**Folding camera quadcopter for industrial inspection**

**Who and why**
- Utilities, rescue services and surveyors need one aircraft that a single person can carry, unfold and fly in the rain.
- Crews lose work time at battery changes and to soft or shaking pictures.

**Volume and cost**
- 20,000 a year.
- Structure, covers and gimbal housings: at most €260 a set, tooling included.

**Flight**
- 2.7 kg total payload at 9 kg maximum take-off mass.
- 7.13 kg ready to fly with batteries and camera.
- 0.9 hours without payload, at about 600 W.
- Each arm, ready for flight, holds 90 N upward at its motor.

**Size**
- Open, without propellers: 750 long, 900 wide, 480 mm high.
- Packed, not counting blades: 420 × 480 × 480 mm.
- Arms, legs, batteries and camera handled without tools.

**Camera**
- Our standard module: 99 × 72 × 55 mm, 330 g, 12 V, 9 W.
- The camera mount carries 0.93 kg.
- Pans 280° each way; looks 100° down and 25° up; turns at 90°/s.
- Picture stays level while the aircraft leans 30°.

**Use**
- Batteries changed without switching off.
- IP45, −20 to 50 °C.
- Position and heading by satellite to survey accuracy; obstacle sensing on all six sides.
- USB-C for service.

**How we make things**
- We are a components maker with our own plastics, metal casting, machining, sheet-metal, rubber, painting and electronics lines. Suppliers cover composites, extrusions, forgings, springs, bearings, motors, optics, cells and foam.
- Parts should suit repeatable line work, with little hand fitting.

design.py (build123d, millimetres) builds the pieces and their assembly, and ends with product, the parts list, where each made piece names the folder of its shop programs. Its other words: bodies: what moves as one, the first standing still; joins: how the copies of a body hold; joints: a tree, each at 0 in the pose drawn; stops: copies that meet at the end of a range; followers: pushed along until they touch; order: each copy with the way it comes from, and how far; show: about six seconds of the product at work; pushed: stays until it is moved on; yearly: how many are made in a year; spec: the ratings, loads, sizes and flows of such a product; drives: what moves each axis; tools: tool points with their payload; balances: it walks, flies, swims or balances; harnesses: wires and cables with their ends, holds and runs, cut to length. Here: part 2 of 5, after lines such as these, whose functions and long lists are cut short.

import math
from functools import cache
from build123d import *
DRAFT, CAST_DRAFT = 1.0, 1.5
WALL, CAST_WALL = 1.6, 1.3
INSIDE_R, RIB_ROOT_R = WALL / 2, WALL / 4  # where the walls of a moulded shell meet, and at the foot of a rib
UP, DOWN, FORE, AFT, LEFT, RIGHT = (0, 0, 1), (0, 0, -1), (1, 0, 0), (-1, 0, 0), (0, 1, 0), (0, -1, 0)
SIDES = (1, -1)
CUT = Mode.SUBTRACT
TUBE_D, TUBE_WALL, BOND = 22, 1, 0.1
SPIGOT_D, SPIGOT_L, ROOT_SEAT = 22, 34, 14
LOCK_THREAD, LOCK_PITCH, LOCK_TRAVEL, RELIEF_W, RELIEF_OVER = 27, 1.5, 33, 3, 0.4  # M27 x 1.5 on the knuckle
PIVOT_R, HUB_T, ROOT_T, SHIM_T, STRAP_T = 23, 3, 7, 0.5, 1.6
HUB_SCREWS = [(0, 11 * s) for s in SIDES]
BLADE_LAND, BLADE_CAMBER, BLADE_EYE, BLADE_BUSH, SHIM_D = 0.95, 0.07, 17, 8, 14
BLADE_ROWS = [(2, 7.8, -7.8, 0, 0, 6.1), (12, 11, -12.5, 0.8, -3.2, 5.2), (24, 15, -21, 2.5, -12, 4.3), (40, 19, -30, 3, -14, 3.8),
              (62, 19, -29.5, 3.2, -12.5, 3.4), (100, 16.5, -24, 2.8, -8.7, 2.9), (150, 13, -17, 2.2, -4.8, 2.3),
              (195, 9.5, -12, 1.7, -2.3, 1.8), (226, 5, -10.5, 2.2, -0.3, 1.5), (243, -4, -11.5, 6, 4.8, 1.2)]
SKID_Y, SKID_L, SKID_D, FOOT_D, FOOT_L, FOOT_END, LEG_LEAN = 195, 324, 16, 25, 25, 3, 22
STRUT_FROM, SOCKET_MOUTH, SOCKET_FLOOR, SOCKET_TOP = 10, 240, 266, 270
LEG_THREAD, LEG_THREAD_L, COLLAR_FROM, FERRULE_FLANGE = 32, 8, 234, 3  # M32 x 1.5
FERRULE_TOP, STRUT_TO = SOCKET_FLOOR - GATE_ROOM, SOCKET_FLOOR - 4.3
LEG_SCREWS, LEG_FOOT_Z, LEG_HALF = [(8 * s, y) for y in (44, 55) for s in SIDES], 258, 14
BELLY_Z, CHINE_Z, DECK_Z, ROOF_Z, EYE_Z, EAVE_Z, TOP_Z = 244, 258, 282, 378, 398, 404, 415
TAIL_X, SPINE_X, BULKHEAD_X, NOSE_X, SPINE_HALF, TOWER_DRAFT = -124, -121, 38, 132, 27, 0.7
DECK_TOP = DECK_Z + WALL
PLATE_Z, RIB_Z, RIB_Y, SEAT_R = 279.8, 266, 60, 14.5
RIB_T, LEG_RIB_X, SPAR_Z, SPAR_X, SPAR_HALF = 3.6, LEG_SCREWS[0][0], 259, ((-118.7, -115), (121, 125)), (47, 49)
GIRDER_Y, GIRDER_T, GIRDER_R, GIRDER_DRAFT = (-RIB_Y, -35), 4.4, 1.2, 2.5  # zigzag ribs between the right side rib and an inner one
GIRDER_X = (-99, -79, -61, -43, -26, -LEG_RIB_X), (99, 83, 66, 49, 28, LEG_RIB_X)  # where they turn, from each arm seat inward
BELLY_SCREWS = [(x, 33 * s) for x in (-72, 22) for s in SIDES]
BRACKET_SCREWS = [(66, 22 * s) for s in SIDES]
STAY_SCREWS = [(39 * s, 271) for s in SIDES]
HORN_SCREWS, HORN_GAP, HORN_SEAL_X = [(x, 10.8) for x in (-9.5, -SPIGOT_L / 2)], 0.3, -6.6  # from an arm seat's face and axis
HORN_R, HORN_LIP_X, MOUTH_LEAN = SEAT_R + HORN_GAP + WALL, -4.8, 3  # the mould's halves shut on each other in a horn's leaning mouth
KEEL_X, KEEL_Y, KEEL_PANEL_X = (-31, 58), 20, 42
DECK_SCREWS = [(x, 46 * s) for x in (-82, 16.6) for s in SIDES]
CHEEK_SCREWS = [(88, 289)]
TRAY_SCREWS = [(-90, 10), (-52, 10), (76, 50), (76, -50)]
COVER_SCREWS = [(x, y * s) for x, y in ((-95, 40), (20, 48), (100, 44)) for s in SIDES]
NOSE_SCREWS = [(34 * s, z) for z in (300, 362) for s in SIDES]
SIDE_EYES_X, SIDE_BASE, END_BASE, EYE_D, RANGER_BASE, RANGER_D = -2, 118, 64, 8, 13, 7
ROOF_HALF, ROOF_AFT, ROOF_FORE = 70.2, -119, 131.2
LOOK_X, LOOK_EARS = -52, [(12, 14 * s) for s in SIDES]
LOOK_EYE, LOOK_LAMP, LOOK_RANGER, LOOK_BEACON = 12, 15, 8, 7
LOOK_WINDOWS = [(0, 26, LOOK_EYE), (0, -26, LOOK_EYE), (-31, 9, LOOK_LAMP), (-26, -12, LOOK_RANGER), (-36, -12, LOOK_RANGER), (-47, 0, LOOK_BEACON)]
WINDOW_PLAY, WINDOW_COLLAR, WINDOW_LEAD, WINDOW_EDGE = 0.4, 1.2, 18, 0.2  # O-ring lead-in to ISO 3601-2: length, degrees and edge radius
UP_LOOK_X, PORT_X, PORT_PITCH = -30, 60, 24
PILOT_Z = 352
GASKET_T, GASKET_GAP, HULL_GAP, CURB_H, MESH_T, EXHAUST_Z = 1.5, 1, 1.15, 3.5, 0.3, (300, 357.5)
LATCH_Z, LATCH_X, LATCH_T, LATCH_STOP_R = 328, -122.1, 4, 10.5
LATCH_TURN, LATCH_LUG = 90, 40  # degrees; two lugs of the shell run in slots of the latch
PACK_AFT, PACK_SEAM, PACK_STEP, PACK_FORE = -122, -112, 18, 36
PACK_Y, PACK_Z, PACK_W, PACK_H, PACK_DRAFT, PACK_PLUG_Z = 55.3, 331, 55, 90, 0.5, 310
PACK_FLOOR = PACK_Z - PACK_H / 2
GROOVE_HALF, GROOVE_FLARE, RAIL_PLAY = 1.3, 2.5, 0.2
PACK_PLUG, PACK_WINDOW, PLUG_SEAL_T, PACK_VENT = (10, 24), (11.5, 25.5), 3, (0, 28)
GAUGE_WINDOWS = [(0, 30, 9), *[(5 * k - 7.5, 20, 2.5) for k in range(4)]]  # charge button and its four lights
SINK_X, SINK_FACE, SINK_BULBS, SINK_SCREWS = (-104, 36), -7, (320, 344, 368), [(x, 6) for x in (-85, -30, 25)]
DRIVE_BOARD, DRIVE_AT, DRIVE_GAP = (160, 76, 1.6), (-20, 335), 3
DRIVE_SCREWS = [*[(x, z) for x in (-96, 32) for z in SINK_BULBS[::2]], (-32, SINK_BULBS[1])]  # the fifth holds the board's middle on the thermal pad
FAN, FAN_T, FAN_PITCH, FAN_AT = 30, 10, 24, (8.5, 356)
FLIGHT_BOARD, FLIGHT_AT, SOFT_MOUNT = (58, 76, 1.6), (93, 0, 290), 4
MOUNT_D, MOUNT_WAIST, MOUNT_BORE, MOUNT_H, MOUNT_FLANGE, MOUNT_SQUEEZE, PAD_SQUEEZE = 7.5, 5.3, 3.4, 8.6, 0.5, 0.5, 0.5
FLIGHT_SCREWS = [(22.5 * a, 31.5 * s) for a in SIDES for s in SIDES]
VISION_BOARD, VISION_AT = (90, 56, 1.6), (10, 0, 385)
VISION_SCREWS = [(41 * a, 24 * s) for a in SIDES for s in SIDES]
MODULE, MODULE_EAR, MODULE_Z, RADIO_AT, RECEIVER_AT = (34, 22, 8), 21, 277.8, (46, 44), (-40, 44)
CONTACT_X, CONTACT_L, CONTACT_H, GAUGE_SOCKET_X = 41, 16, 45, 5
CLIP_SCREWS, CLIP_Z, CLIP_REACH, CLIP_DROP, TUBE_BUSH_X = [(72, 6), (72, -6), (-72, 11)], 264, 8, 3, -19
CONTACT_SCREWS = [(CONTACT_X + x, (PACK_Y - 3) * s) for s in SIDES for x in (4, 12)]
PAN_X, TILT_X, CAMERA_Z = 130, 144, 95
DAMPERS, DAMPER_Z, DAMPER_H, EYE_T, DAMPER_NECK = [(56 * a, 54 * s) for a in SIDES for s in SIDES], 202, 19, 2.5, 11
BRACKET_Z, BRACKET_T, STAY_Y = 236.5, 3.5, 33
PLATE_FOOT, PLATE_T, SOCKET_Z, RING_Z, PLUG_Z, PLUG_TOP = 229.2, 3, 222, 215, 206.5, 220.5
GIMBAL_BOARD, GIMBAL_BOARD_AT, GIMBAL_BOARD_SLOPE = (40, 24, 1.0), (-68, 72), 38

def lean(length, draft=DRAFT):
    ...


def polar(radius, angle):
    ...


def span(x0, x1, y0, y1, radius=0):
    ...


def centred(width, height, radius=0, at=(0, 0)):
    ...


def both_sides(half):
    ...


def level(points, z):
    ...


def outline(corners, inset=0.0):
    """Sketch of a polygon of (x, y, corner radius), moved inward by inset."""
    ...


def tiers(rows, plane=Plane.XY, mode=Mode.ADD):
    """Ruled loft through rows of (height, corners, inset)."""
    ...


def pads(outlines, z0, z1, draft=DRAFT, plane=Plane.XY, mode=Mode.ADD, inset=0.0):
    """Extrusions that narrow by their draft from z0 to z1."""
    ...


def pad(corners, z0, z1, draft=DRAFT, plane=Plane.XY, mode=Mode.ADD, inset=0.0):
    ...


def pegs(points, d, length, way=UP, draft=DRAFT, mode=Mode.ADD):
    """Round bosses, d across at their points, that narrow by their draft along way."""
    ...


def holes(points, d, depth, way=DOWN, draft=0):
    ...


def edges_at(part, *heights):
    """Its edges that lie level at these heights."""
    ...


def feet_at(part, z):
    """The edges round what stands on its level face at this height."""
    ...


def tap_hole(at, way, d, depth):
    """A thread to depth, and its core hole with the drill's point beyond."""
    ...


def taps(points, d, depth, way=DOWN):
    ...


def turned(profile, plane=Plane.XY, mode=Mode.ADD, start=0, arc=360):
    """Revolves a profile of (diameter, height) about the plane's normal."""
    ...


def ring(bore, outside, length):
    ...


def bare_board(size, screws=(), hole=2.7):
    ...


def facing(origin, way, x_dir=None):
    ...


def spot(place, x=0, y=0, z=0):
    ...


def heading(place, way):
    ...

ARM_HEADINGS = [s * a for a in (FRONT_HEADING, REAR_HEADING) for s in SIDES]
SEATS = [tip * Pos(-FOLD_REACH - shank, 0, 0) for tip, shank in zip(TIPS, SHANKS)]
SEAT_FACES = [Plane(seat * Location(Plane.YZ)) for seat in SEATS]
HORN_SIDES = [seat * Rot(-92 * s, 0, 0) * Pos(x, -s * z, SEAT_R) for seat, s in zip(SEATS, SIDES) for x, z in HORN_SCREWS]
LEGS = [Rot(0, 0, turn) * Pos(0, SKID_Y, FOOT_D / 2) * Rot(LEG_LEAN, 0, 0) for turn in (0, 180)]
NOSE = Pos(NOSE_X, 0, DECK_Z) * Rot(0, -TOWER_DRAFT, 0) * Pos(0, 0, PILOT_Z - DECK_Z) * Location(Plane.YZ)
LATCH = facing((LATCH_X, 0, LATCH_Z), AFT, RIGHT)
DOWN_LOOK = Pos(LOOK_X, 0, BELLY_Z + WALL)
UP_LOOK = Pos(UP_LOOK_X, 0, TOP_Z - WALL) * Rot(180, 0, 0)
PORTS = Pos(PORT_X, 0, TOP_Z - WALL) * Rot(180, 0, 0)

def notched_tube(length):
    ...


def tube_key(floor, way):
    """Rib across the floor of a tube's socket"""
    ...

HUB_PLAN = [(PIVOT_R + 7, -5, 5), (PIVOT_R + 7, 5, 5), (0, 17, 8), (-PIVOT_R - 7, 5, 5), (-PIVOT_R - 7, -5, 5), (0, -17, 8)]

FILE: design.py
def make_hub_strap():
    plan = [(x, y * 0.85, r) for x, y, r in HUB_PLAN]
    with BuildPart() as strap:
        pad(plan, -STRAP_T, 0, 3)
        pads([[(7.5 * s, -7.5, 1), (16 * s, -4.5, 1), (16 * s, 4.5, 1), (7.5 * s, 7.5, 1)] for s in SIDES], 0, -STRAP_T, 4, mode=CUT)
        pegs([(0, 0, 0)], 11.5, 3.5, draft=15)
        holes([(0, 0, 3.5)], 4.6, 6, draft=3)
        holes([(s * PIVOT_R, 0, 0) for s in SIDES], 3.4, STRAP_T, draft=3)
        holes(level(HUB_SCREWS, 0), 3, STRAP_T, draft=3)  # a key reaches the hub's screws, so the propeller comes off whole
    return strap.part


def aerofoil(x, lead, trail, lead_z, trail_z, thick, hand):
    """Cambered section with a small land at both edges."""
    shares, skins = (0, 0.06, 0.16, 0.32, 0.5, 0.75, 1), []
    fulness = (0, 0.52, 0.86, 1, 0.88, 0.5, 0)
    camber = BLADE_CAMBER * max(lead - trail - 12, 0)
    for s in SIDES:
        skins.append([Vector(x, hand * (lead + (trail - lead) * t), lead_z + (trail_z - lead_z) * t + 4 * camber * t * (1 - t)
                             + s * (BLADE_LAND + (thick - BLADE_LAND) * f) / 2) for t, f in zip(shares, fulness)])
    upper, lower = skins
    return Face(Wire([Edge.make_spline(upper, parameters=list(shares)), Edge.make_line(upper[-1], lower[-1]),
                      Edge.make_spline(lower[::-1], parameters=[1 - t for t in shares[::-1]]), Edge.make_line(lower[0], upper[0])]))


def blade_wing(hand):
    with BuildPart() as wing:
        loft([aerofoil(*row, hand) for row in BLADE_ROWS])
    return wing.part


def blade(hand):
    with BuildPart() as part:
        add(blade_wing(hand))
        turned([(0, -ROOT_T / 2), (BLADE_EYE - 0.2, -ROOT_T / 2), (BLADE_EYE, 0), (BLADE_EYE - 0.2, ROOT_T / 2), (0, ROOT_T / 2)], start=180)
        holes([(0, 0, ROOT_T)], BLADE_BUSH + 0.2, 2 * ROOT_T)
    return part.part


def make_anticlockwise_blade():
    return blade(1)


def make_clockwise_blade():
    return blade(-1)


def make_blade_bush():
    return ring(3.1, BLADE_BUSH, ROOT_T + 2 * SHIM_T)


def cone_spring(bore, outside):
    """Disc spring at its free height of 0.75, about the middle of the gap of 0.5 that it sits in"""
    with BuildPart() as spring:
        turned([(outside, -0.4), (outside, -0.15), (bore, 0.35), (bore, 0.1)])
    return spring.part


def make_blade_spring():
    return cone_spring(BLADE_BUSH + 0.2, SHIM_D)


def make_friction_washer():
    return ring(BLADE_BUSH + 0.1, SHIM_D, SHIM_T)


# ---------------------------------------------------------------- legs

LEG_SIDE = Plane(LEGS[0].inverse() * Location(Plane.YZ))  # the body's y and z, seen from a leg
LEG_TAPER = [(25.6, SOCKET_MOUTH), (24.4, SOCKET_FLOOR)]
LEG_THREAD_END = SOCKET_MOUTH + LEG_THREAD_L
SOCKET_OUT = [(LEG_THREAD - 2, SOCKET_MOUTH), (LEG_THREAD, SOCKET_MOUTH + 1), (LEG_THREAD, LEG_THREAD_END), (29.6, LEG_THREAD_END),
              (29.6, LEG_THREAD_END + RELIEF_W), (34, LEG_THREAD_END + RELIEF_W)]


def leg_socket_casting():
    side = [(39, LEG_FOOT_Z, 1), (69.5, LEG_FOOT_Z, 3), (83, 247, 1), (92, 262.5, 1), (74, DECK_Z - 0.9, 2), (RIB_Y + 3, DECK_Z - 0.9, 1),
            (RIB_Y + 3, RIB_Z - 0.6, 0.8), (39, RIB_Z - 0.6, 1)]
    pocket = [(RIB_Y + 6.5, 264.5, 1.5), (77, 255.5, 1.5), (87.5, 262.5, 1.5), (72, 279, 1.5)]  # outside the hull seal
    with BuildPart() as socket:
        tiers([(-LEG_HALF, side, 0.25), (0, side, 0), (LEG_HALF, side, 0.25)], LEG_SIDE)
        for s in SIDES:
            pad(pocket, s * LEG_HALF, s * 1.5, 2, LEG_SIDE, CUT)
        turned([(0, SOCKET_MOUTH), (34, SOCKET_MOUTH), (34, SOCKET_TOP - 3), (30, SOCKET_TOP - 0.5), (0, SOCKET_TOP)], start=90)
        turned([(0, SOCKET_MOUTH), *LEG_TAPER, (0, SOCKET_FLOOR)], mode=CUT)
        pad(centred(26, 3), SOCKET_FLOOR, SOCKET_FLOOR - 2.5, 3)  # key
        pad(span(40.5, RIB_Y + 2, LEG_FOOT_Z, RIB_Z), -11.5, 11.5, 0, LEG_SIDE)  # seat for the frame and the screws
    return socket.part


def leg_screw_points():
    return [spot(LEGS[0].inverse(), x, y, LEG_FOOT_Z) for x, y in LEG_SCREWS]


def make_leg_socket():
    with BuildPart() as socket:
        add(leg_socket_casting())
        turned([*SOCKET_OUT, (36, SOCKET_OUT[-1][1]), (36, SOCKET_MOUTH)], mode=CUT)
        holes(leg_screw_points(), 3.4, RIB_Z - LEG_FOOT_Z + 1, LEG_SIDE.y_dir)
    return socket.part


def make_leg_ferrule():
    foot, top = SOCKET_MOUTH - FERRULE_FLANGE, FERRULE_TOP
    with BuildPart() as ferrule:
        turned([(TUBE_D + 0.5, foot), (29.4, foot), (29.3, SOCKET_MOUTH), (LEG_TAPER[0][0] - 0.2, SOCKET_MOUTH), (LEG_TAPER[1][0] - 0.2, top),
                (0, top), (0, STRUT_TO), (TUBE_D + 0.04, STRUT_TO)])
        pad(centred(30, 3.3), top, STRUT_TO + WALL, 3, mode=CUT)
        tube_key(STRUT_TO, -1)
    return ferrule.part


def collar_skin():
    with BuildPart() as skin:
        turned([(0, COLLAR_FROM), (33, COLLAR_FROM), (36, COLLAR_FROM + 2), (36.5, LEG_THREAD_END + 1), (0, LEG_THREAD_END + 1)], start=90)
        pad(centred(50, 4.4, 1.8), LEG_THREAD_END + 1, COLLAR_FROM + 3)
    return skin.part


def make_leg_collar():
    seat, relief = SOCKET_MOUTH - FERRULE_FLANGE, LEG_THREAD + RELIEF_OVER
    with BuildPart() as collar:
        add(collar_skin())
        turned([(0, COLLAR_FROM), (TUBE_D + 0.6, COLLAR_FROM), (TUBE_D + 0.6, seat), (relief, seat), (relief, SOCKET_MOUTH),
                (LEG_THREAD, SOCKET_MOUTH), (LEG_THREAD, LEG_THREAD_END + 1), (0, LEG_THREAD_END + 1)], mode=CUT)
    return collar.part


def make_strut():
    return notched_tube(STRUT_TO - STRUT_FROM)


def make_skid():
    return ring(SKID_D - 2 * TUBE_WALL, SKID_D, SKID_L - 2 * FOOT_END)


TEE_HALF, TEE_TOP = 22, 40


def make_leg_tee():
    with BuildPart() as tee:
        turned([(0, -TEE_HALF), (19.6, -TEE_HALF), (21, -12), (21, 12), (19.6, TEE_HALF), (0, TEE_HALF)], Plane.YZ, start=-90)
        turned([(0, 0), (19, 0), (26.4, STRUT_FROM - 1), (26, TEE_TOP), (0, TEE_TOP)])
        holes([(0, 0, STRUT_FROM)], TUBE_D + 0.04, TEE_TOP, UP, -0.55)
        tube_key(STRUT_FROM, 1)
        for way in (FORE, AFT):
            holes([(0, 0, 0)], SKID_D + 0.04, TEE_HALF, way, -0.55)
    return tee.part


def make_foot():
    with BuildPart() as foot:
        turned([(0, 0), (FOOT_D - 2, 0), (FOOT_D, 1), (FOOT_D, 6), (FOOT_D - 2, 7.5), (FOOT_D - 2, 14.5), (FOOT_D, 16), (FOOT_D, 21),
                (SKID_D + 3, FOOT_L), (SKID_D - 0.8, FOOT_L), (SKID_D - 0.8, FOOT_END), (0, FOOT_END)])
    return foot.part


# ---------------------------------------------------------------- body

def octagon(aft, fore, half, aft_cut, fore_cut):
    return both_sides([(aft, half - aft_cut, 6), (aft + aft_cut, half, 6), (fore - fore_cut, half, 6), (fore, half - fore_cut, 6)])


HULL_PLAN = octagon(TAIL_X, NOSE_X + 0.5, 72, 14, 16)
TOWER_PLAN = both_sides([(SPINE_X, SPINE_HALF, 4), (BULKHEAD_X, SPINE_HALF, 1), (BULKHEAD_X, 67, 3.2), (66, 71, 6), (105, 71, 12), (NOSE_X, 45, 10)])
ROOF_PLAN = both_sides([(ROOF_AFT, 60, 16), (-76, 63, 6), (-68, ROOF_HALF, 6), (104.7, ROOF_HALF, 20), (ROOF_FORE, 44.7, 18)])
CROWN_PLAN = both_sides([(ROOF_AFT + 12, 48, 10), (-74, 50.3, 6), (-68, 55.7, 6), (96, 55.7, 12), (117, 35.5, 12)])


def horn_rim(radius):
    x, y = polar(radius, -2)
    top = x + lean(30 - y, 2)
    return Wire([Edge.make_three_point_arc((-x, y), (0, -radius), (x, y)), *Wire.make_polygon([(x, y), (top, 30), (-top, 30), (-x, y)], False).edges()])


def horn(face, radius, z0, z1, mode=Mode.ADD):
    """A trough with a round keel along an arm, open upward."""
    extrude(face.offset(z0) * Face(horn_rim(radius)), z1 - z0, face.z_dir, mode=mode)


@cache
def belly_skin(wall=0.0):
    with BuildPart() as skin:
        tiers([(BELLY_Z + wall, octagon(-109, 122, 40, 8, 8), wall / 3), (CHINE_Z + wall / 2, octagon(-120, NOSE_X, 63, 12, 13), wall * 0.9),
               (DECK_Z, HULL_PLAN, wall)])
        if wall:
            fillet(edges_at(skin, BELLY_Z + wall, CHINE_Z + wall / 2), INSIDE_R)
        for face in SEAT_FACES:
            horn(face, HORN_R - wall, -SPIGOT_L - 9 + wall, wall)
        split(bisect_by=Plane.XY.offset(DECK_Z), keep=Keep.BOTTOM)
        for seat, angle in zip(SEATS * (not wall), ARM_HEADINGS):
            mouth = Pos(spot(seat, HORN_LIP_X, 0, -HORN_R)) * Rot(0, 0, angle) * Rot(0, MOUTH_LEAN, 0)
            pad(span(-20, 20, -5, 50), 0, 10, 0, Plane(mouth * Location(Plane.YZ)), CUT)
    return skin.part


def sealed_windows(place, windows):
    """Bores for barrels with O-rings; a collar on the inner face carries each one's lead-in, so the whole wall seals."""
    for x, y, d in windows:
        pegs([spot(place, x, y)], d + WINDOW_PLAY + 2 * WALL, WINDOW_COLLAR, heading(place, UP), 10)
    for x, y, d in windows:
        r, top = (d + WINDOW_PLAY) / 2, WINDOW_COLLAR
        mouth = r + lean(top, WINDOW_LEAD)
        bore = outline([(0, -WALL, 0), (r - lean(WALL), -WALL, 0), (r, 0, WINDOW_EDGE), (mouth, top, WINDOW_EDGE), (r + WALL, top, 0), (0, 2 * top, 0)])
        add(place * Pos(x, y) * Solid.revolve(Plane.XZ * bore, 360, Axis.Z), mode=CUT)


def look_seat(place):
    """Windows and two bosses for an upward or downward sensor unit."""
    sealed_windows(place, LOOK_WINDOWS)
    pegs([spot(place, *p) for p in LOOK_EARS], 5, 6, heading(place, UP))
    holes([spot(place, *p, 6) for p in LOOK_EARS], 1.8, 5.8, heading(place, DOWN), 0.5)


FEED_HOLE, DRAINS = (88, 0), [(x, 24 * s) for x in (-100, 112) for s in SIDES]


def belly_moulding():
    with BuildPart() as belly:
        add(belly_skin())
        add(belly_skin(WALL), mode=CUT)
        # rim, leg cut-outs and horns leave room for the hull seal
        split(bisect_by=Plane.XY.offset(DECK_Z - HULL_GAP), keep=Keep.BOTTOM)
        pads([centred(2 * (LEG_HALF + HULL_GAP) + 0.4, 30, 0, (0, 70 * s)) for s in SIDES], DECK_Z, LEG_FOOT_Z + 0.2 - HULL_GAP, 0.6, mode=CUT)
        for face in SEAT_FACES:
            horn(face, SEAT_R + HULL_GAP, HORN_SEAL_X, 0, CUT)
        # two keels, and a ribbed panel between their front ends
        pads([span(*KEEL_X, s * KEEL_Y - 1, s * KEEL_Y + 1, 0.9) for s in SIDES], BELLY_Z, BELLY_Z - 1.5, 10)
        pads([centred(1.6, 2 * KEEL_Y - 5, 0.6, (x, 0)) for x in range(KEEL_PANEL_X, KEEL_X[1], 3)], BELLY_Z, BELLY_Z - 1, 10)
        look_seat(DOWN_LOOK)
        pads([centred(1, 8, 0, at) for at in DRAINS], BELLY_Z + WALL, BELLY_Z, mode=CUT)
        holes(level(BELLY_SCREWS + BRACKET_SCREWS, BELLY_Z + WALL), 3.4, WALL, draft=DRAFT)
        holes([(NOSE_X + 2, y, z) for y, z in STAY_SCREWS], 3.4, 5, AFT)
    return belly.part


def make_belly_shell():
    with BuildPart() as belly:
        add(belly_moulding())
        holes([(*FEED_HOLE, BELLY_Z + WALL)], 8, WALL)
        for side in HORN_SIDES:
            holes([spot(side)], 2.9, 2 * WALL, heading(side, UP))
    return belly.part


def make_hull_seal():
    """Foam strip along the belly's rim, round the leg sockets and under the arm seats; it is squeezed by a quarter"""
    with BuildPart() as edges:
        pad(centred(400, 200), DECK_Z - GASKET_T, DECK_Z + 1, 0)
        pad(span(-LEG_HALF - GASKET_T, LEG_HALF + GASKET_T, LEG_FOOT_Z + 0.2 - GASKET_T, DECK_Z + 1, GASKET_T), -100, 100, 0, Plane.XZ)
        pad(centred(2 * LEG_HALF, 210), LEG_FOOT_Z + 0.2, DECK_Z - GASKET_T, 0, mode=CUT)
    with BuildPart() as seal:
        add(belly_skin())
        add(belly_skin(WALL), mode=CUT)
        add(edges.part, mode=Mode.INTERSECT)
        for face in SEAT_FACES:
            horn(face, SEAT_R + GASKET_T, HORN_SEAL_X, HORN_SEAL_X + WALL)
            horn(face, SEAT_R, HORN_SEAL_X - 1, 0, CUT)
        split(bisect_by=Plane.XY.offset(DECK_Z), keep=Keep.BOTTOM)
    return seal.part


FRAME_SPRUE, SPRUE_HOLE = (-20, 21), 14
FRAME_WINDOWS = [*[span(*x, -25, -10, 2.5) for x in ((-94, -10.2), (-5.8, 5.8), (10.2, 34))], span(41, 60, -30, 22, 4), span(76, 112, -24, 24, 6),
                 span(-104, -36, 15, 27, 4), *[centred(2 * LEG_HALF + 2, 10, 1, (0, (RIB_Y + 7.4) * s)) for s in SIDES]]


def seat_pockets():
    """Each arm seat is cored from above, which leaves three bulkheads for its bore."""
    pockets = []
    for seat, face, angle in zip(SEATS, SEAT_FACES, ARM_HEADINGS):
        with BuildPart() as pocket:
            pads([centred(7.4, 40, 0, (x, 0)) for x in (-10.4, -24.8)], -14, 26, -CAST_DRAFT, Plane(Pos(seat.position) * Rot(0, 0, angle)))
            horn(face, SPIGOT_D / 2 + 0.6, -SPIGOT_L, 0, Mode.INTERSECT)
            pad(centred(12, 15, 1, (-SPIGOT_L / 2, 0)), ROOT_SEAT, 25, -6, Plane(seat))
        pockets.append(pocket.part)
    return pockets


def girder(top):
    """Carries the twist that a yaw puts between the front and the rear arms"""
    pad(span(SPAR_X[0][1] - 1, SPAR_X[1][0] + 1, GIRDER_Y[1] - RIB_T / 2, GIRDER_Y[1] + RIB_T / 2), top, RIB_Z, CAST_DRAFT)
    for bay in GIRDER_X:
        turns = [(x, GIRDER_Y[k % 2]) for k, x in enumerate((*bay, bay[-1]))]
        cells = [[(*p, GIRDER_R + GIRDER_T / 2) for p in turns[k:k + 3]] for k in range(len(turns) - 2)]
        pad([(*turns[k], 0) for k in (0, 1, -2, -1)], top, RIB_Z, CAST_DRAFT, inset=-RIB_T / 2)
        pads(cells, PLATE_Z, RIB_Z, -GIRDER_DRAFT, mode=CUT, inset=GIRDER_T / 2)


@cache
def frame_casting():
    """Ribbed plate with the four arm seats under its corners"""
    low = PLATE_Z + 0.5
    with BuildPart() as frame:
        pad(HULL_PLAN, DECK_Z, PLATE_Z, 3, inset=3)
        for face in SEAT_FACES:
            horn(face, SEAT_R, -SPIGOT_L, 0)
        split(bisect_by=Plane.XY.offset(DECK_Z), keep=Keep.BOTTOM)
        # two spars run into the seats and carry the lift from arm to arm; two ribs carry the landing from leg to leg
        pads([span(*x, -half, half) for x, half in zip(SPAR_X, SPAR_HALF)], low, SPAR_Z)
        pads([centred(RIB_T, 2 * RIB_Y, 0, (s * LEG_RIB_X, 0)) for s in SIDES], low, RIB_Z)
        pads([span(-100, 106, s * RIB_Y - RIB_T / 2, s * RIB_Y + RIB_T / 2) for s in SIDES], low, RIB_Z, CAST_DRAFT)
        pad(centred(2.4, 2 * RIB_Y, 0, (CLIP_SCREWS[0][0], 0)), low, RIB_Z + 5, CAST_DRAFT)
        girder(low)
        pads([span(123.5, NOSE_X - 1.4, y - 3.5, y + 3.5, 1) for y, z in STAY_SCREWS], DECK_Z, RIB_Z + 0.5)
        pegs(level(BELLY_SCREWS + BRACKET_SCREWS, low), 7.2, low - BELLY_Z - WALL, DOWN)
        pads([span(x - 3.3, x + 3.3, s * (y - 3.5), s * (RIB_Y + 1), 2) for x, y in LEG_SCREWS[:2] for s in SIDES], low, RIB_Z)
        pegs(level(DECK_SCREWS, low), 7, 9, DOWN, 3)
        pegs(level(CLIP_SCREWS, low), 6.8, low - CLIP_Z, DOWN)
        pegs([(FLIGHT_AT[0] + x, y, DECK_Z) for x, y in FLIGHT_SCREWS], MOUNT_D, FLIGHT_AT[2] - SOFT_MOUNT - DECK_Z, draft=3)
        pegs(level(module_screws(), low), 6.5, low - MODULE_Z + 4, DOWN, 3)
        pads([centred(8, 6, 1, (x, 66.2 * s)) for x, z in CHEEK_SCREWS for s in SIDES], DECK_Z, DECK_Z + 11)
        pads(FRAME_WINDOWS, PLATE_Z, DECK_Z, 3, mode=CUT)
        add(seat_pockets(), mode=CUT)
    return frame.part


def module_screws():
    return [(x + s * MODULE_EAR, y) for x, y in (RADIO_AT, RECEIVER_AT) for s in SIDES]


def frame_holes():
    """Mouth, direction, diameter, depth, and whether it is tapped."""
    return [*[(p, UP, 3, 10, True) for p in level(BELLY_SCREWS + BRACKET_SCREWS, BELLY_Z + WALL)],
            *[((x, s * y, RIB_Z), UP, 3, 9, True) for x, y in LEG_SCREWS for s in SIDES],
            *[(p, UP, 3, 6, True) for p in level(CLIP_SCREWS, CLIP_Z)],
            *[(p, DOWN, 3, 8, True) for p in level(DECK_SCREWS, DECK_Z)],
            *[((FLIGHT_AT[0] + x, y, FLIGHT_AT[2] - SOFT_MOUNT), DOWN, 2.5, 8, True) for x, y in FLIGHT_SCREWS],
            *[(p, DOWN, 2.5, 9.5, True) for p in level(module_screws(), DECK_Z)],
            *[((NOSE_X - 1.4, y, z), AFT, 3, 9, True) for y, z in STAY_SCREWS],
            *[((x, 69.2 * s, z), (0, -s, 0), 3, 8, True) for x, z in CHEEK_SCREWS for s in SIDES],
            *[(spot(side), heading(side, DOWN), 2.5, 7.2, True) for side in HORN_SIDES],
            *[(p, DOWN, 3.4, 3, False) for p in level(SINK_SCREWS + CONTACT_SCREWS, DECK_Z)],
            *[(spot(seat, -SPIGOT_L / 2, 0, ROOT_SEAT), heading(seat, DOWN), 3.4, 4, False) for seat in SEATS]]


def make_frame():
    with BuildPart() as frame:
        add(frame_casting())
        for face in SEAT_FACES:
            turned([(0, 0.5), (SPIGOT_D + 2, 0.5), (SPIGOT_D + BOND, -0.45), (SPIGOT_D + BOND, -SPIGOT_L - 1), (0, -SPIGOT_L - 1 - 0.3 * SPIGOT_D)], face, CUT)
        add([tap_hole(at, way, d, depth) if tapped else facing(at, way) * Solid.make_cylinder(d / 2, depth) for at, way, d, depth, tapped in frame_holes()], mode=CUT)
        holes([(*FRAME_SPRUE, DECK_Z)], SPRUE_HOLE, 3)
    return frame.part


def tower_skin(wall=0.0):
    with BuildPart() as skin:
        pad(TOWER_PLAN, DECK_Z, ROOF_Z - wall, TOWER_DRAFT, inset=wall)
        if wall:
            fillet(edges_at(skin, ROOF_Z - wall), INSIDE_R)
    return skin.part


def tower_on_deck():
    """The tower and the packs' guide rails are rounded into the deck, which has an ear over each arm seat."""
    high = WALL + 2 * INSIDE_R
    with BuildPart() as rim:
        pad(HULL_PLAN, DECK_Z, DECK_Z + high, 3)
        for seat, angle in zip(SEATS, ARM_HEADINGS):
            pad(span(-32, -2.5, -17, 17, 1), 0, high, 3, Plane(Pos(seat.position.X, seat.position.Y, DECK_Z) * Rot(0, 0, angle)))
        pad(centred(400, 300), DECK_Z + high, ROOF_Z, 0)
    with BuildPart() as deck:
        pad(centred(400, 300), DECK_Z, DECK_TOP, 0)
        add(tower_skin())
        for s in SIDES:
            pack_rail(s * PACK_Y, -108, 16, DECK_TOP, PACK_FLOOR + 1.6, 1, True)
        fillet(feet_at(deck, DECK_TOP), INSIDE_R)
        add(rim.part, mode=Mode.INTERSECT)
    return deck.part


def pack_rail(y, x0, x1, root_z, tip_z, rise, guide=False):
    """A rib along a pack, pointed at the rear; its tip follows the case's draft, and a guide's flanks follow the groove's."""
    rows = []
    for x, shrink in ((x0, 1), (x0 + 12, 0), (x1 - 4, 0), (x1, 1)):
        taper = lean(x - PACK_SEAM, PACK_DRAFT)
        z = tip_z + rise * (taper - shrink * (0.6 if guide else 2))
        tip = 0.35 if x == x0 else GROOVE_HALF - RAIL_PLAY + taper * guide
        root = tip + abs(z - root_z) / 30
        rows.append((x, [(y - root, root_z, 0), (y + root, root_z, 0), (y + tip, z, 0), (y - tip, z, 0)], 0))
    tiers(rows, Plane.YZ)


HEAD_WINDOW, TRAY_PILOT, TRAY_PILOT_D = span(84, 112, -22, 22, 5), (15, 0), 7.5
TAIL_VENTS = [centred(36, 2.6, 1, (0, 345 + 5 * k)) for k in range(6)] + [centred(36, 2.6, 1, (0, 292 + 5 * k)) for k in range(4)]


def latch_sectors(width, height, start, arc, plane=Plane.XY):
    d = 2 * LATCH_STOP_R
    for turn in (0, 180):
        turned([(d - width, 0), (d + width, 0), (d + width - 0.1, height), (d - width + 0.1, height)], plane, start=start + turn, arc=arc)


def make_upper_shell():
    with BuildPart() as shell:
        add(tower_on_deck())
        pegs([spot(LATCH, 0, 0, -2.5)], 28, 2.5, AFT, 3)
        add(tower_skin(WALL), mode=CUT)
        for y in (-68, -36, 36, 68):
            pack_rail(y, -104, 16, DECK_TOP, PACK_FLOOR - 0.05, 1)
        # each pack's nose stops on two blocks before its plug can bottom
        pads([span(PACK_FORE - 0.05, BULKHEAD_X + 1, s * y - 1.2, s * y + 1.2) for y in (38, 62) for s in SIDES], DECK_TOP, PACK_FLOOR + 7, 0.6)
        # latch pivot and its stop lugs
        pegs([spot(LATCH)], 8, LATCH_T + 0.5, AFT, 0.5)
        latch_sectors(2.9, 2.2, LATCH_TURN - LATCH_LUG / 2, LATCH_LUG, Plane(LATCH))
        holes([spot(LATCH, 0, 0, LATCH_T + 0.5)], 2.4, 9, FORE, 0.5)
        pads(TAIL_VENTS, SPINE_X - 1, SPINE_X + 4, 2, Plane.YZ, CUT)
        pads([centred(*PACK_WINDOW, 1.5, (s * PACK_Y, PACK_PLUG_Z)) for s in SIDES], BULKHEAD_X - 1, BULKHEAD_X + 2.6, 2, Plane.YZ, CUT)
        # nose opening between two ribs that take the panel's screws
        pads([span(NOSE_X - 7.4, NOSE_X - 1.3, s * 34 - 2.7, s * 34 + 2.7) for s in SIDES], ROOF_Z - 1, 295, 0.5)
        pad(span(-29, 29, -54, 14, 4), 1, -3, 2, Plane(NOSE), CUT)
        holes([spot(NOSE, y, z - PILOT_Z, 0.1) for y, z in NOSE_SCREWS], 1.85, 5.4, AFT, 0.5)
        pegs(level(TRAY_SCREWS, ROOF_Z - 1), 6, 7.5, DOWN)
        holes(level(TRAY_SCREWS, ROOF_Z - 8.5), 2.45, 9, UP, 0.5)
        pad(HEAD_WINDOW, ROOF_Z, ROOF_Z + CURB_H, inset=-1.4)  # curb against water that creeps under the tray
        pad(HEAD_WINDOW, ROOF_Z - WALL, ROOF_Z + CURB_H, mode=CUT)
        pegs([(*TRAY_PILOT, ROOF_Z)], TRAY_PILOT_D, CURB_H)
        holes([(*TRAY_PILOT, ROOF_Z - WALL)], 3.5, CURB_H, UP, DRAFT)
        holes(level(DECK_SCREWS, DECK_Z), 3.4, WALL, UP, DRAFT)
        for s in SIDES:
            holes([(x, 73 * s, z) for x, z in CHEEK_SCREWS], 3.4, 5, (0, -s, 0))
    return shell.part


def make_plug_seal():
    """Foam frame round a window of the bulkhead; the pack's nose squeezes it by a fifth"""
    with BuildPart() as seal:
        pad(centred(*PACK_WINDOW, 1.5), -PLUG_SEAL_T, 0, 0, inset=-2.8)
        pad(centred(*PACK_WINDOW, 1.5), -PLUG_SEAL_T, 0, 0, mode=CUT)
    return seal.part


def make_nose_panel():
    with BuildPart() as panel:
        pad(span(-39, 39, -60, 20, 6), 0, 1.8, 20)
        pegs([(0, 0, 1.8)], 22, 2.6, draft=30)
        holes([(0, 0, 4.4)], 13.3, 4.4, draft=DRAFT)
        pads([centred(24, 2.6, 1, (14 * s, -19 - 5 * k)) for k in range(7) for s in SIDES], 1.8, 0, 3, mode=CUT)  # air intake
        holes([(y, z - PILOT_Z, 1.8) for y, z in NOSE_SCREWS], 2.5, 2, draft=DRAFT)
    return panel.part


def vent_mesh(width, height):
    """Water-repellent gauze bonded behind a grille"""
    with BuildPart() as mesh:
        pad(centred(width, height, 4), 0, MESH_T, 0)
    return mesh.part


def make_intake_mesh():
    return vent_mesh(56, 38)


def make_exhaust_mesh():
    return vent_mesh(42, 32)


def make_pilot_camera():
    with BuildPart() as camera:
        pad(centred(20, 20, 2), -14, 0, 0)
        turned([(0, 0), (13, 0), (13, 4.4), (9, 5.4), (0, 5.8)])
    return camera.part


def roof_eyes():
    """Place and stereo base of the four sensor bars; z looks out from the roof's wall."""
    return [*[(facing((SIDE_EYES_X, s * ROOF_HALF, EYE_Z), (0, s, 0), (-s, 0, 0)), SIDE_BASE) for s in SIDES],
            (facing((ROOF_FORE, 0, EYE_Z), FORE, LEFT), END_BASE), (facing((ROOF_AFT, 0, EYE_Z), AFT, RIGHT), END_BASE)]


def eye_notches(play, mode=CUT):
    for place, base in roof_eyes():
        for pitch, d in ((base, EYE_D), (RANGER_BASE, RANGER_D)):
            pegs([spot(place, s * pitch / 2, 0, 1) for s in SIDES], d + play, 5, heading(place, DOWN), 0, mode)


def tray_skin(wall=0.0):
    with BuildPart() as skin:
        pad(ROOF_PLAN, EYE_Z, ROOF_Z + wall, inset=wall)
        if wall:
            fillet(edges_at(skin, ROOF_Z + wall), INSIDE_R)
    return skin.part


def make_roof_tray():
    floor = ROOF_Z + WALL
    board = [(VISION_AT[0] + x, y) for x, y in VISION_SCREWS]
    with BuildPart() as tray:
        add(tray_skin())
        add(tray_skin(WALL), mode=CUT)
        for s in SIDES:
            pack_rail(s * PACK_Y, -100, 16, ROOF_Z, PACK_Z + PACK_H / 2 - 1.7, -1, True)
        fillet(feet_at(tray, ROOF_Z), INSIDE_R)
        for place, base in roof_eyes():  # rests under the sensor bars
            pegs(level([tuple(spot(place, s * base / 3, 0, -9)) for s in SIDES], floor), 3.6, EYE_Z - 5 - floor)
        pegs(level(COVER_SCREWS, floor), 6.6, EAVE_Z - floor, draft=0.7)
        holes(level(COVER_SCREWS, EAVE_Z), 2.45, 22, draft=0.5)
        pegs(level(board, floor), 5, VISION_AT[2] - floor)
        holes(level(board, VISION_AT[2]), 1.8, 5.6, draft=0.5)
        holes(level(TRAY_SCREWS, floor), 3.3, WALL, draft=DRAFT)
        pad(HEAD_WINDOW, floor, ROOF_Z, mode=CUT, inset=-1.7)
        holes([(*TRAY_PILOT, floor)], TRAY_PILOT_D + 0.3, WALL, draft=DRAFT)
        eye_notches(BOND)
    return tray.part


def make_roof_gasket():
    """Foam strip along the tray's rim and over the sensors' barrels; the cover's posts stop its squeeze at a third"""
    with BuildPart() as strip:
        pad(ROOF_PLAN, EYE_Z, EYE_Z + GASKET_T, 0, inset=0.1)
        pad(ROOF_PLAN, EYE_Z, EYE_Z + GASKET_T, 0, mode=CUT, inset=WALL - 0.1)
        for place, base in roof_eyes():
            for x, d in [(s * pitch / 2, d) for pitch, d in ((base, EYE_D), (RANGER_BASE, RANGER_D)) for s in SIDES]:
                pegs([spot(place, x, 0, -0.1)], d + 2 * GASKET_T, WALL - 0.2, heading(place, DOWN), 0)
        eye_notches(0)
        split(bisect_by=Plane.XY.offset(EYE_Z))
    return strip.part


def cover_skin(wall=0.0):
    with BuildPart() as skin:
        tiers([(EYE_Z + GASKET_GAP, ROOF_PLAN, wall), (EAVE_Z - wall / 2, ROOF_PLAN, wall + 0.2), (TOP_Z - wall, CROWN_PLAN, wall / 3)])
        if wall:
            fillet(edges_at(skin, EAVE_Z - wall / 2, TOP_Z - wall), INSIDE_R)
        pegs(level(COVER_SCREWS, EAVE_Z + WALL - wall), 6.4 + 2 * wall, 12, draft=-DRAFT, mode=CUT)  # screw wells
    return skin.part


def make_top_cover():
    with BuildPart() as cover:
        add(cover_skin())
        add(cover_skin(WALL), mode=CUT)
        holes(level(COVER_SCREWS, EAVE_Z), 3.3, WALL, UP, DRAFT)
        look_seat(UP_LOOK)
        pads([centred(14, 8, 2, (PORT_X, s * PORT_PITCH)) for s in SIDES], TOP_Z - WALL, TOP_Z, mode=CUT)
        sealed_windows(PORTS, [(0, 0, LOOK_EYE)])
        pegs([(PORT_X + 12, 14 * s, TOP_Z - WALL) for s in SIDES], 5, 6, DOWN)
        holes([(PORT_X + 12, 14 * s, TOP_Z - WALL - 6) for s in SIDES], 1.8, 5.8, UP, 0.5)
        eye_notches(2 * GASKET_GAP)
    return cover.part


def sensor_bar(base):
    """Stereo pair and infrared ranger on one stiff bar; its socket is at the back."""
    with BuildPart() as bar:
        pad(centred(base + 10, 10, 1), -14, -4.2, 0)
        for pitch, d in ((base, EYE_D), (RANGER_BASE, RANGER_D)):
            pegs([(s * pitch / 2, 0, -4.2) for s in SIDES], d, 4.6, draft=0)
            holes([(s * pitch / 2, 0, 0.4) for s in SIDES], d - 1.4, 0.8, draft=40)
        pad(centred(6.6, 4.6), -14, -11, 0, mode=CUT)
    return bar.part


def make_side_sensor_bar():
    return sensor_bar(SIDE_BASE)


def make_end_sensor_bar():
    return sensor_bar(END_BASE)


def unit_ears():
    pads([span(5, x + 3.5, y - 3.5, y + 3.5, 1) for x, y in LOOK_EARS], 6, 7.5, 0)
    holes(level(LOOK_EARS, 8), 2.4, 2)

def sealed_barrel(x, y, d, length):
    """Its groove squeezes an O-ring of 1 mm by a fifth in the shell's window"""
    turned([(0, WINDOW_COLLAR), (d, WINDOW_COLLAR), (d, -0.15), (d - 1.2, -0.15), (d - 1.2, 0.15 - WALL), (d, 0.15 - WALL), (d, -length), (0, -length)],
           Plane((x, y, 0)))


def o_ring(barrel):
    with BuildPart() as seal:
        with Locations((0, 0, -WALL / 2)):
            Torus(barrel / 2 - 0.1, 0.5)
    return seal.part


def make_eye_seal():
    return o_ring(LOOK_EYE)


def make_lamp_seal():
    return o_ring(LOOK_LAMP)


def make_ranger_seal():
    return o_ring(LOOK_RANGER)


def make_beacon_seal():
    return o_ring(LOOK_BEACON)


def barrels(size):
    return [place * Pos(x, y) for place in (DOWN_LOOK, UP_LOOK) for x, y, d in LOOK_WINDOWS if d == size]


def make_vertical_sensor_unit():
    """Stereo pair, ranger, lamp and beacon, looking along -z."""
    with BuildPart() as unit:
        pad(both_sides([(-52, 18, 2), (-8, 18, 1), (-8, 34, 2), (8, 34, 2)]), WINDOW_COLLAR, 7.5, 0)
        unit_ears()
        for x, y, d in LOOK_WINDOWS:
            sealed_barrel(x, y, d, WALL + 0.6)
            holes([(x, y, -WALL - 0.6)], d - 1.6, 0.8, UP, 40)
        pad(centred(6.6, 4.6, 0, (0, 4.2)), 5, 8, 0, Plane.YZ, CUT)
    return unit.part


def make_port_unit():
    """Power button between the service and the payload socket (USB-C), looking along -z."""
    with BuildPart() as unit:
        pad(centred(16, 2 * PORT_PITCH + 14, 2), 0, 7.5, 0)
        pad(centred(18, LOOK_EYE + 5), 0, WINDOW_COLLAR, 0, mode=CUT)
        unit_ears()
        sealed_barrel(0, 0, LOOK_EYE, WALL + 1.5)
        pads([centred(4.1, 4.6, 0, (s * PORT_PITCH, 4.2)) for s in SIDES], 5, 8, 0, Plane.YZ, CUT)  # a socket for each pole of the button
        pads([centred(8.4, 2.6, 1.2, (0, s * PORT_PITCH)) for s in SIDES], 0, 6.2, 0, mode=CUT)
        pad(centred(11.6, 4.6, 0, (0, 4.2)), 5, 8, 0, Plane.YZ, CUT)
    return unit.part


def make_port_cap():
    with BuildPart() as cap:
        pad(centred(22, 14, 4), 0, 2.5, 15)
        plug = centred(14.9, 8.9, 2.4)  # a tenth wider than its window
        tiers([(0, plug, 0), (-1, plug, 0.03), (-1.5, plug, 0.6)])
    return cap.part


def make_cable_clip():
    """Its screw stands at the origin, the cable runs along x."""
    with BuildPart() as clip:
        pad(span(-3.5, 3.5, -3.5, CLIP_REACH, 1), 0, -1.6, 0)
        pegs([(-3.5, CLIP_REACH, -CLIP_DROP)], 7.8, 7, FORE, 0)
        holes([(-3.5, CLIP_REACH, -CLIP_DROP)], 6, 7, FORE)
        holes([(0, 0, 0)], 3.3, 2)
    return clip.part


def make_feed_grommet():
    with BuildPart() as grommet:
        turned([(4, -1.2), (11, -1.2), (11, 0), (8, 0), (8, WALL), (11, WALL), (11, WALL + 1.2), (4, WALL + 1.2)])
    return grommet.part


def latch_slot():
    with BuildPart() as slot:
        latch_sectors(3.5, 2.5, -LATCH_LUG / 2 - 0.1, LATCH_TURN + LATCH_LUG + 0.2)
    return slot.part


def make_battery_latch():
    with BuildPart() as latch:
        pegs([(0, 0, 0)], 28, LATCH_T)
        pad(centred(80, 15, 6), 0, LATCH_T)
        pegs([(0, 0, LATCH_T)], 27.6, 3, draft=3)  # the hub bridges the slots, and the arms' ribs run into it
        pads([centred(74, 2.6, 1.2, (0, 4.5 * s)) for s in SIDES], LATCH_T, LATCH_T + 4.5, 2)
        holes([(0, 0, LATCH_T)], 16, 5, UP, -2)
        holes([(0, 0, LATCH_T)], 8.3, LATCH_T, draft=0.5)
        add(latch_slot(), mode=CUT)
    return latch.part


def make_disc_spring():
    return cone_spring(8.4, 15)


def make_latch_washer():
    return ring(3.2, 15, 1)


# ---------------------------------------------------------------- packs: z forward, y up

def pack_plan(groove=GROOVE_HALF):
    top = PACK_H / 2
    return both_sides([(PACK_W / 2, top, 5), (groove, top, 0), (groove, top - 2, 0), (-groove, top - 2, 0), (-groove, top, 0), (-PACK_W / 2, top, 5)])


PACK_PLAN = pack_plan()
CELLS, CELL = 12, (3.7, 78, 137)  # the case leaves them 9% to swell


def pack_skin(wall=0.0):
    """The grooves' flanks run straight through the step and flare at the nose; inside, the step is blended."""
    at_step, nose = lean(PACK_STEP - PACK_SEAM, PACK_DRAFT) + 0.05, PACK_FORE - wall
    narrow, mouth = pack_plan(GROOVE_HALF - 0.35), pack_plan(GROOVE_HALF + GROOVE_FLARE)
    with BuildPart() as skin:
        tiers([(PACK_SEAM, PACK_PLAN, wall), (PACK_STEP - 5 * wall, PACK_PLAN, wall + at_step), (PACK_STEP + 0.5, narrow, wall + at_step + 0.4),
               (nose - 1.2, mouth, wall + at_step + 0.7), (nose, mouth, wall + at_step + 1.9)])
    return skin.part


def make_pack_case():
    with BuildPart() as case:
        add(pack_skin())
        add(pack_skin(WALL), mode=CUT)
        pad(centred(*PACK_PLUG, 1, (0, PACK_PLUG_Z - PACK_Z)), PACK_FORE - WALL, PACK_FORE, mode=CUT, inset=-BOND)
        holes([(*PACK_VENT, PACK_FORE - WALL)], 6, WALL, UP, DRAFT)
    return case.part


def make_pack_vent():
    """Membrane over the case's vent: it keeps water out, lets gas through, and tears before the case does"""
    with BuildPart() as vent:
        pegs([(0, 0, 0)], 12, MESH_T, draft=0)
    return vent.part


def pack_lid_skin():
    with BuildPart() as skin:
        tiers([(PACK_SEAM, PACK_PLAN, 0), (PACK_AFT + 1.5, PACK_PLAN, 0.2), (PACK_AFT, PACK_PLAN, 1.5)])
    return skin.part


def pack_lid_room():
    with BuildPart() as room:
        tiers([(PACK_SEAM, PACK_PLAN, WALL), (PACK_AFT + WALL, PACK_PLAN, WALL + 0.2)])
        fillet(edges_at(room, PACK_AFT + WALL), INSIDE_R)
    return room.part


def make_pack_lid():
    with BuildPart() as lid:
        add(pack_lid_skin())
        add(pack_lid_room(), mode=CUT)
        pads([centred(44, 1.4, 0, (0, 12 * s)) for s in SIDES], PACK_AFT + WALL, PACK_SEAM + 1, 0.5)
        fillet(feet_at(lid, PACK_AFT + WALL), RIB_ROOT_R)
        for x, y, d in GAUGE_WINDOWS:
            holes([(x, y, PACK_AFT)], d + BOND, WALL, UP, -DRAFT)
        # ribs reach into the case and locate the lid for welding
        for width, inset, top in ((2, WALL + 0.2, PACK_SEAM), (1.6, WALL + 0.8, PACK_SEAM + 2)):
            pads([rib for a in SIDES for s in SIDES for rib in (centred(width, 1, 0, (a * (PACK_W / 2 - inset), 26 * s)),
                                                               centred(1, width, 0, (14 * a, s * (PACK_H / 2 - inset))))], PACK_AFT + WALL, top, 0.5)
    return lid.part


def make_cell_stack():
    start = PACK_SEAM + 1
    with BuildPart() as stack:
        pads([centred(CELL[0], CELL[1], 1.5, (CELL[0] * (k - (CELLS - 1) / 2), 0)) for k in range(CELLS)], start, start + CELL[2], 0)
    return stack.part


def cell_band(thick):
    """Foam round the stack: it beds the cells in the case and gives as they swell"""
    stack = centred(CELLS * CELL[0], CELL[1], 1.5)
    with BuildPart() as band:
        pad(stack, 0, 20, 0, inset=-thick)
        pad(stack, 0, 20, 0, mode=CUT)
    return band.part


def make_rear_cell_band():
    return cell_band(4)


def make_front_cell_band():
    return cell_band(3.2)


def make_cell_tab():
    """The folded tab of an end cell, one at each pole of the stack"""
    with BuildPart() as tab:
        with BuildSketch(Plane.XZ):
            Polygon((-2, 0), (2, 0), (2, 0.4), (-1.6, 0.4), (-1.6, 3.6), (2, 3.6), (2, 4), (-2, 4), align=None)
        extrude(amount=10, both=True)
    return tab.part


def make_pack_board():
    """Protection, heater and gauge board on the cells' tabs, with the pack's plug."""
    start = PACK_SEAM + 1 + CELL[2]
    with BuildPart() as board:
        pad(centred(46, 76, 2), start + 4, start + 5.6, 0)
        pad(centred(16, 30, 1, (0, PACK_PLUG_Z - PACK_Z)), start + 5.6, PACK_FORE - WALL, 0)
        pad(centred(*PACK_PLUG, 1, (0, PACK_PLUG_Z - PACK_Z)), PACK_FORE - WALL, CONTACT_X + 8, 0)
        chamfer(board.edges().group_by(Axis.Z)[-1], 0.6)
    return board.part


def make_gauge_panel():
    """Charge button and lights, potted in the lid, with a flexible print over the cells to the pack's board"""
    back, top, end = PACK_AFT + WALL, CELL[1] / 2, PACK_SEAM + 5 + CELL[2]
    with BuildPart() as panel:
        pad(span(-12, 12, 16, top, 1), back, back + 1.6, 0)
        for x, y, d in GAUGE_WINDOWS:
            pegs([(x, y, back)], d, WALL - 0.2, DOWN, 0)
        pad(span(6, 11, top, top + 0.2), back, end, 0)
        pad(span(6, 11, top - 6, top), end - 0.2, end, 0)
    return panel.part


def make_contact_block():
    with BuildPart() as contact:
        pad(span(0, CONTACT_L, -7.5, 7.5, 1), 0, CONTACT_H, 0)
        # the mouth leads the plug in, and the sprung contacts give it more play than the rails do
        plug = centred(*PACK_PLUG, 1, (0, PACK_PLUG_Z - DECK_Z))
        tiers([(0, plug, -1.4), (1.2, plug, -2 * RAIL_PLAY), (9, plug, -2 * RAIL_PLAY)], Plane.YZ, CUT)
        pads([centred(6, 3, 0.5, (0, PACK_PLUG_Z - DECK_Z + 7 * s)) for s in SIDES], 9, 8, 0, Plane.YZ)  # a sprung contact for each pole
        pad(centred(4.6, 5.4, 0, (GAUGE_SOCKET_X, 0)), CONTACT_H, CONTACT_H - 3, 0, mode=CUT)  # socket for the gauge's data lead
        pad(centred(4.6, 4.1, 0, (CONTACT_L - 4, 0)), CONTACT_H, CONTACT_H - 3, 0, mode=CUT)  # socket for the power button's lead
        holes([(x, 3 * s, 0) for x in (4, 12) for s in SIDES], 3, 7, UP)
    return contact.part


# ---------------------------------------------------------------- electronics

def sink_section():
    """Corners (y, z) of the extrusion: foot, web, fins, and three bulbs that take screws."""
    web, tip, top = SINK_FACE + 2, 19, SINK_BULBS[-1] + 3
    corners = [(SINK_FACE, top), (SINK_FACE, DECK_Z), (12, DECK_Z), (12, DECK_Z + 4.5), (web, DECK_Z + 4.5)]
    for z in range(296, top, 8):
        fin = [(tip, z - 0.6), (tip, z + 0.6)]
        if z in SINK_BULBS:
            corners += [(web, z - 3), (-0.5, z - 3), (-0.5, z - 0.6), *fin, (-0.5, z + 0.6), (-0.5, z + 3), (web, z + 3)]
        else:
            corners += [(web, z - 0.6), *fin, (web, z + 0.6)]
    return corners[:-1]


def sink_holes():
    return [*[((x, y, DECK_Z), UP, 3, 5.5) for x, y in SINK_SCREWS], *[((x, SINK_FACE, z), LEFT, 2.5, 5) for x, z in DRIVE_SCREWS],
            *[((SINK_X[0], FAN_AT[0] - FAN_PITCH / 2, z), FORE, 2.5, 5) for z in SINK_BULBS[1:]]]


def make_heat_sink():
    with BuildPart() as sink:
        with BuildSketch(Plane.YZ.offset(SINK_X[0])):
            Polygon(*sink_section(), align=None)
        extrude(amount=SINK_X[1] - SINK_X[0])
        for at, way, d, depth in sink_holes():
            taps([at], d, depth, way)
    return sink.part


def make_thermal_pad():
    """Thicker than the spacers, so that the board squeezes it onto the heat sink."""
    with BuildPart() as thermal:
        pad(centred(112, 24, 2), 0, DRIVE_GAP + PAD_SQUEEZE, 0)
    return thermal.part


def make_board_spacer():
    return ring(2.7, 5, DRIVE_GAP)


def make_soft_mount():
    """Waisted grommet: the flight board touches nothing but rubber."""
    with BuildPart() as grommet:
        add(ring(MOUNT_BORE, MOUNT_D, MOUNT_H + MOUNT_SQUEEZE))
        add(Pos(0, 0, SOFT_MOUNT) * ring(MOUNT_WAIST, MOUNT_D + 1, FLIGHT_BOARD[2]), mode=CUT)
    return grommet.part


def make_mount_sleeve():
    """The screw is tightened on it, and its length sets the grommet's squeeze."""
    with BuildPart() as sleeve:
        turned([(2.6, 0), (MOUNT_BORE, 0), (MOUNT_BORE, MOUNT_H), (MOUNT_D, MOUNT_H), (MOUNT_D, MOUNT_H + MOUNT_FLANGE), (2.6, MOUNT_H + MOUNT_FLANGE)])
    return sleeve.part


def drive_board_holes():
    return [(x - DRIVE_AT[0], z - DRIVE_AT[1]) for x, z in DRIVE_SCREWS]


def make_drive_board():
    return bare_board(DRIVE_BOARD, drive_board_holes())


def make_flight_board():
    return bare_board(FLIGHT_BOARD, FLIGHT_SCREWS, MOUNT_WAIST)


def make_vision_board():
    return bare_board(VISION_BOARD, VISION_SCREWS)


def make_gimbal_board():
    return bare_board(GIMBAL_BOARD)


def shielded_module(aerials, socket_w):
    """Canned module hanging from z = 0, with its aerial sockets and one data socket toward -y."""
    with BuildPart() as module:
        pad(centred(*MODULE[:2], 1.5), 0, -MODULE[2], 0)
        pad(centred(2 * MODULE_EAR + 7, 7, 2), -4, -5.6, 0)
        holes([(s * MODULE_EAR, 0, 0) for s in SIDES], 2.7, 7)
        holes([(x, -MODULE[1] / 2, -5) for x in aerials], 2.4, 2, LEFT)
        pad(centred(socket_w, 4.6, 0, (MODULE_SOCKET_X, -5)), MODULE[1] / 2, MODULE[1] / 2 - 3, 0, Plane.XZ, CUT)
    return module.part


RADIO_SOCKETS, RECEIVER_SOCKETS, MODULE_SOCKET_X = (3, -2.5, -8, -13.5), (-12, -4), 10.5


def make_radio_module():
    return shielded_module(RADIO_SOCKETS, 9.1)


def make_rtk_receiver():
    return shielded_module(RECEIVER_SOCKETS, 6.6)


def make_fan_frame():
    with BuildPart() as frame:
        with BuildSketch():
            RectangleRounded(FAN, FAN, 2.5)
            Circle(FAN / 2 - 1, mode=CUT)
            with GridLocations(FAN_PITCH, FAN_PITCH, 2, 2):
                Circle(1.5, mode=CUT)
        extrude(amount=FAN_T)
        with BuildSketch():
            Circle(8)
            with PolarLocations(11, 3, 90):
                Rectangle(7, 2.5)
        extrude(amount=2)
    return frame.part


def make_fan_rotor():
    with BuildPart() as rotor:
        pegs([(0, 0, 2.4)], 16, 7, draft=0)
        with PolarLocations(10.2, 7):
            with Locations(Location((0, 0, 6), (45, 0, 0))):
                Box(6, 7, 0.7)
    return rotor.part


# ---------------------------------------------------------------- gimbal mount, about the pan axis

def beam(a, b, width, depth):
    """A drafted bar whose underside runs from a to b."""
    a, b = Vector(a), Vector(b)
    along = Vector(b.X - a.X, b.Y - a.Y).normalized()
    across, slim = Vector(-along.Y, along.X), lean(depth, 2)
    loft([Face(Wire.make_polygon([p - across * width / 2, p + across * width / 2, p + across * (width / 2 - slim) + along * s * slim + Vector(0, 0, depth),
                                  p - across * (width / 2 - slim) + along * s * slim + Vector(0, 0, depth)])) for p, s in ((a, 1), (b, -1))], ruled=True)


def bracket_arms():
    """Start and end of the underside of each sloping arm."""
    top = DAMPER_Z + DAMPER_H
    return [((math.copysign(33, x), math.copysign(STAY_Y, y), BRACKET_Z), (x - math.copysign(5.7, x), y - math.copysign(5.2, y), top)) for x, y in DAMPERS]


def plate_arms():
    return [((x * 0.36, y * 0.36, PLATE_FOOT), (x * 0.84, y * 0.84, DAMPER_Z - EYE_T)) for x, y in DAMPERS]


STAY_FACE = NOSE_X + 0.35 - PAN_X
BRACKET_RIM = both_sides([(-70, 26, 5), (-36, STAY_Y + 4, 8), (35.5, STAY_Y + 4, 4)])
PLATE_RIM = centred(46, 45, 6)


def between_stays():
    with BuildPart() as room:
        pad(span(-5, 40, 1.65 - STAY_Y, STAY_Y - 1.65), BRACKET_Z + BRACKET_T, 300, -0.6)
    return room.part
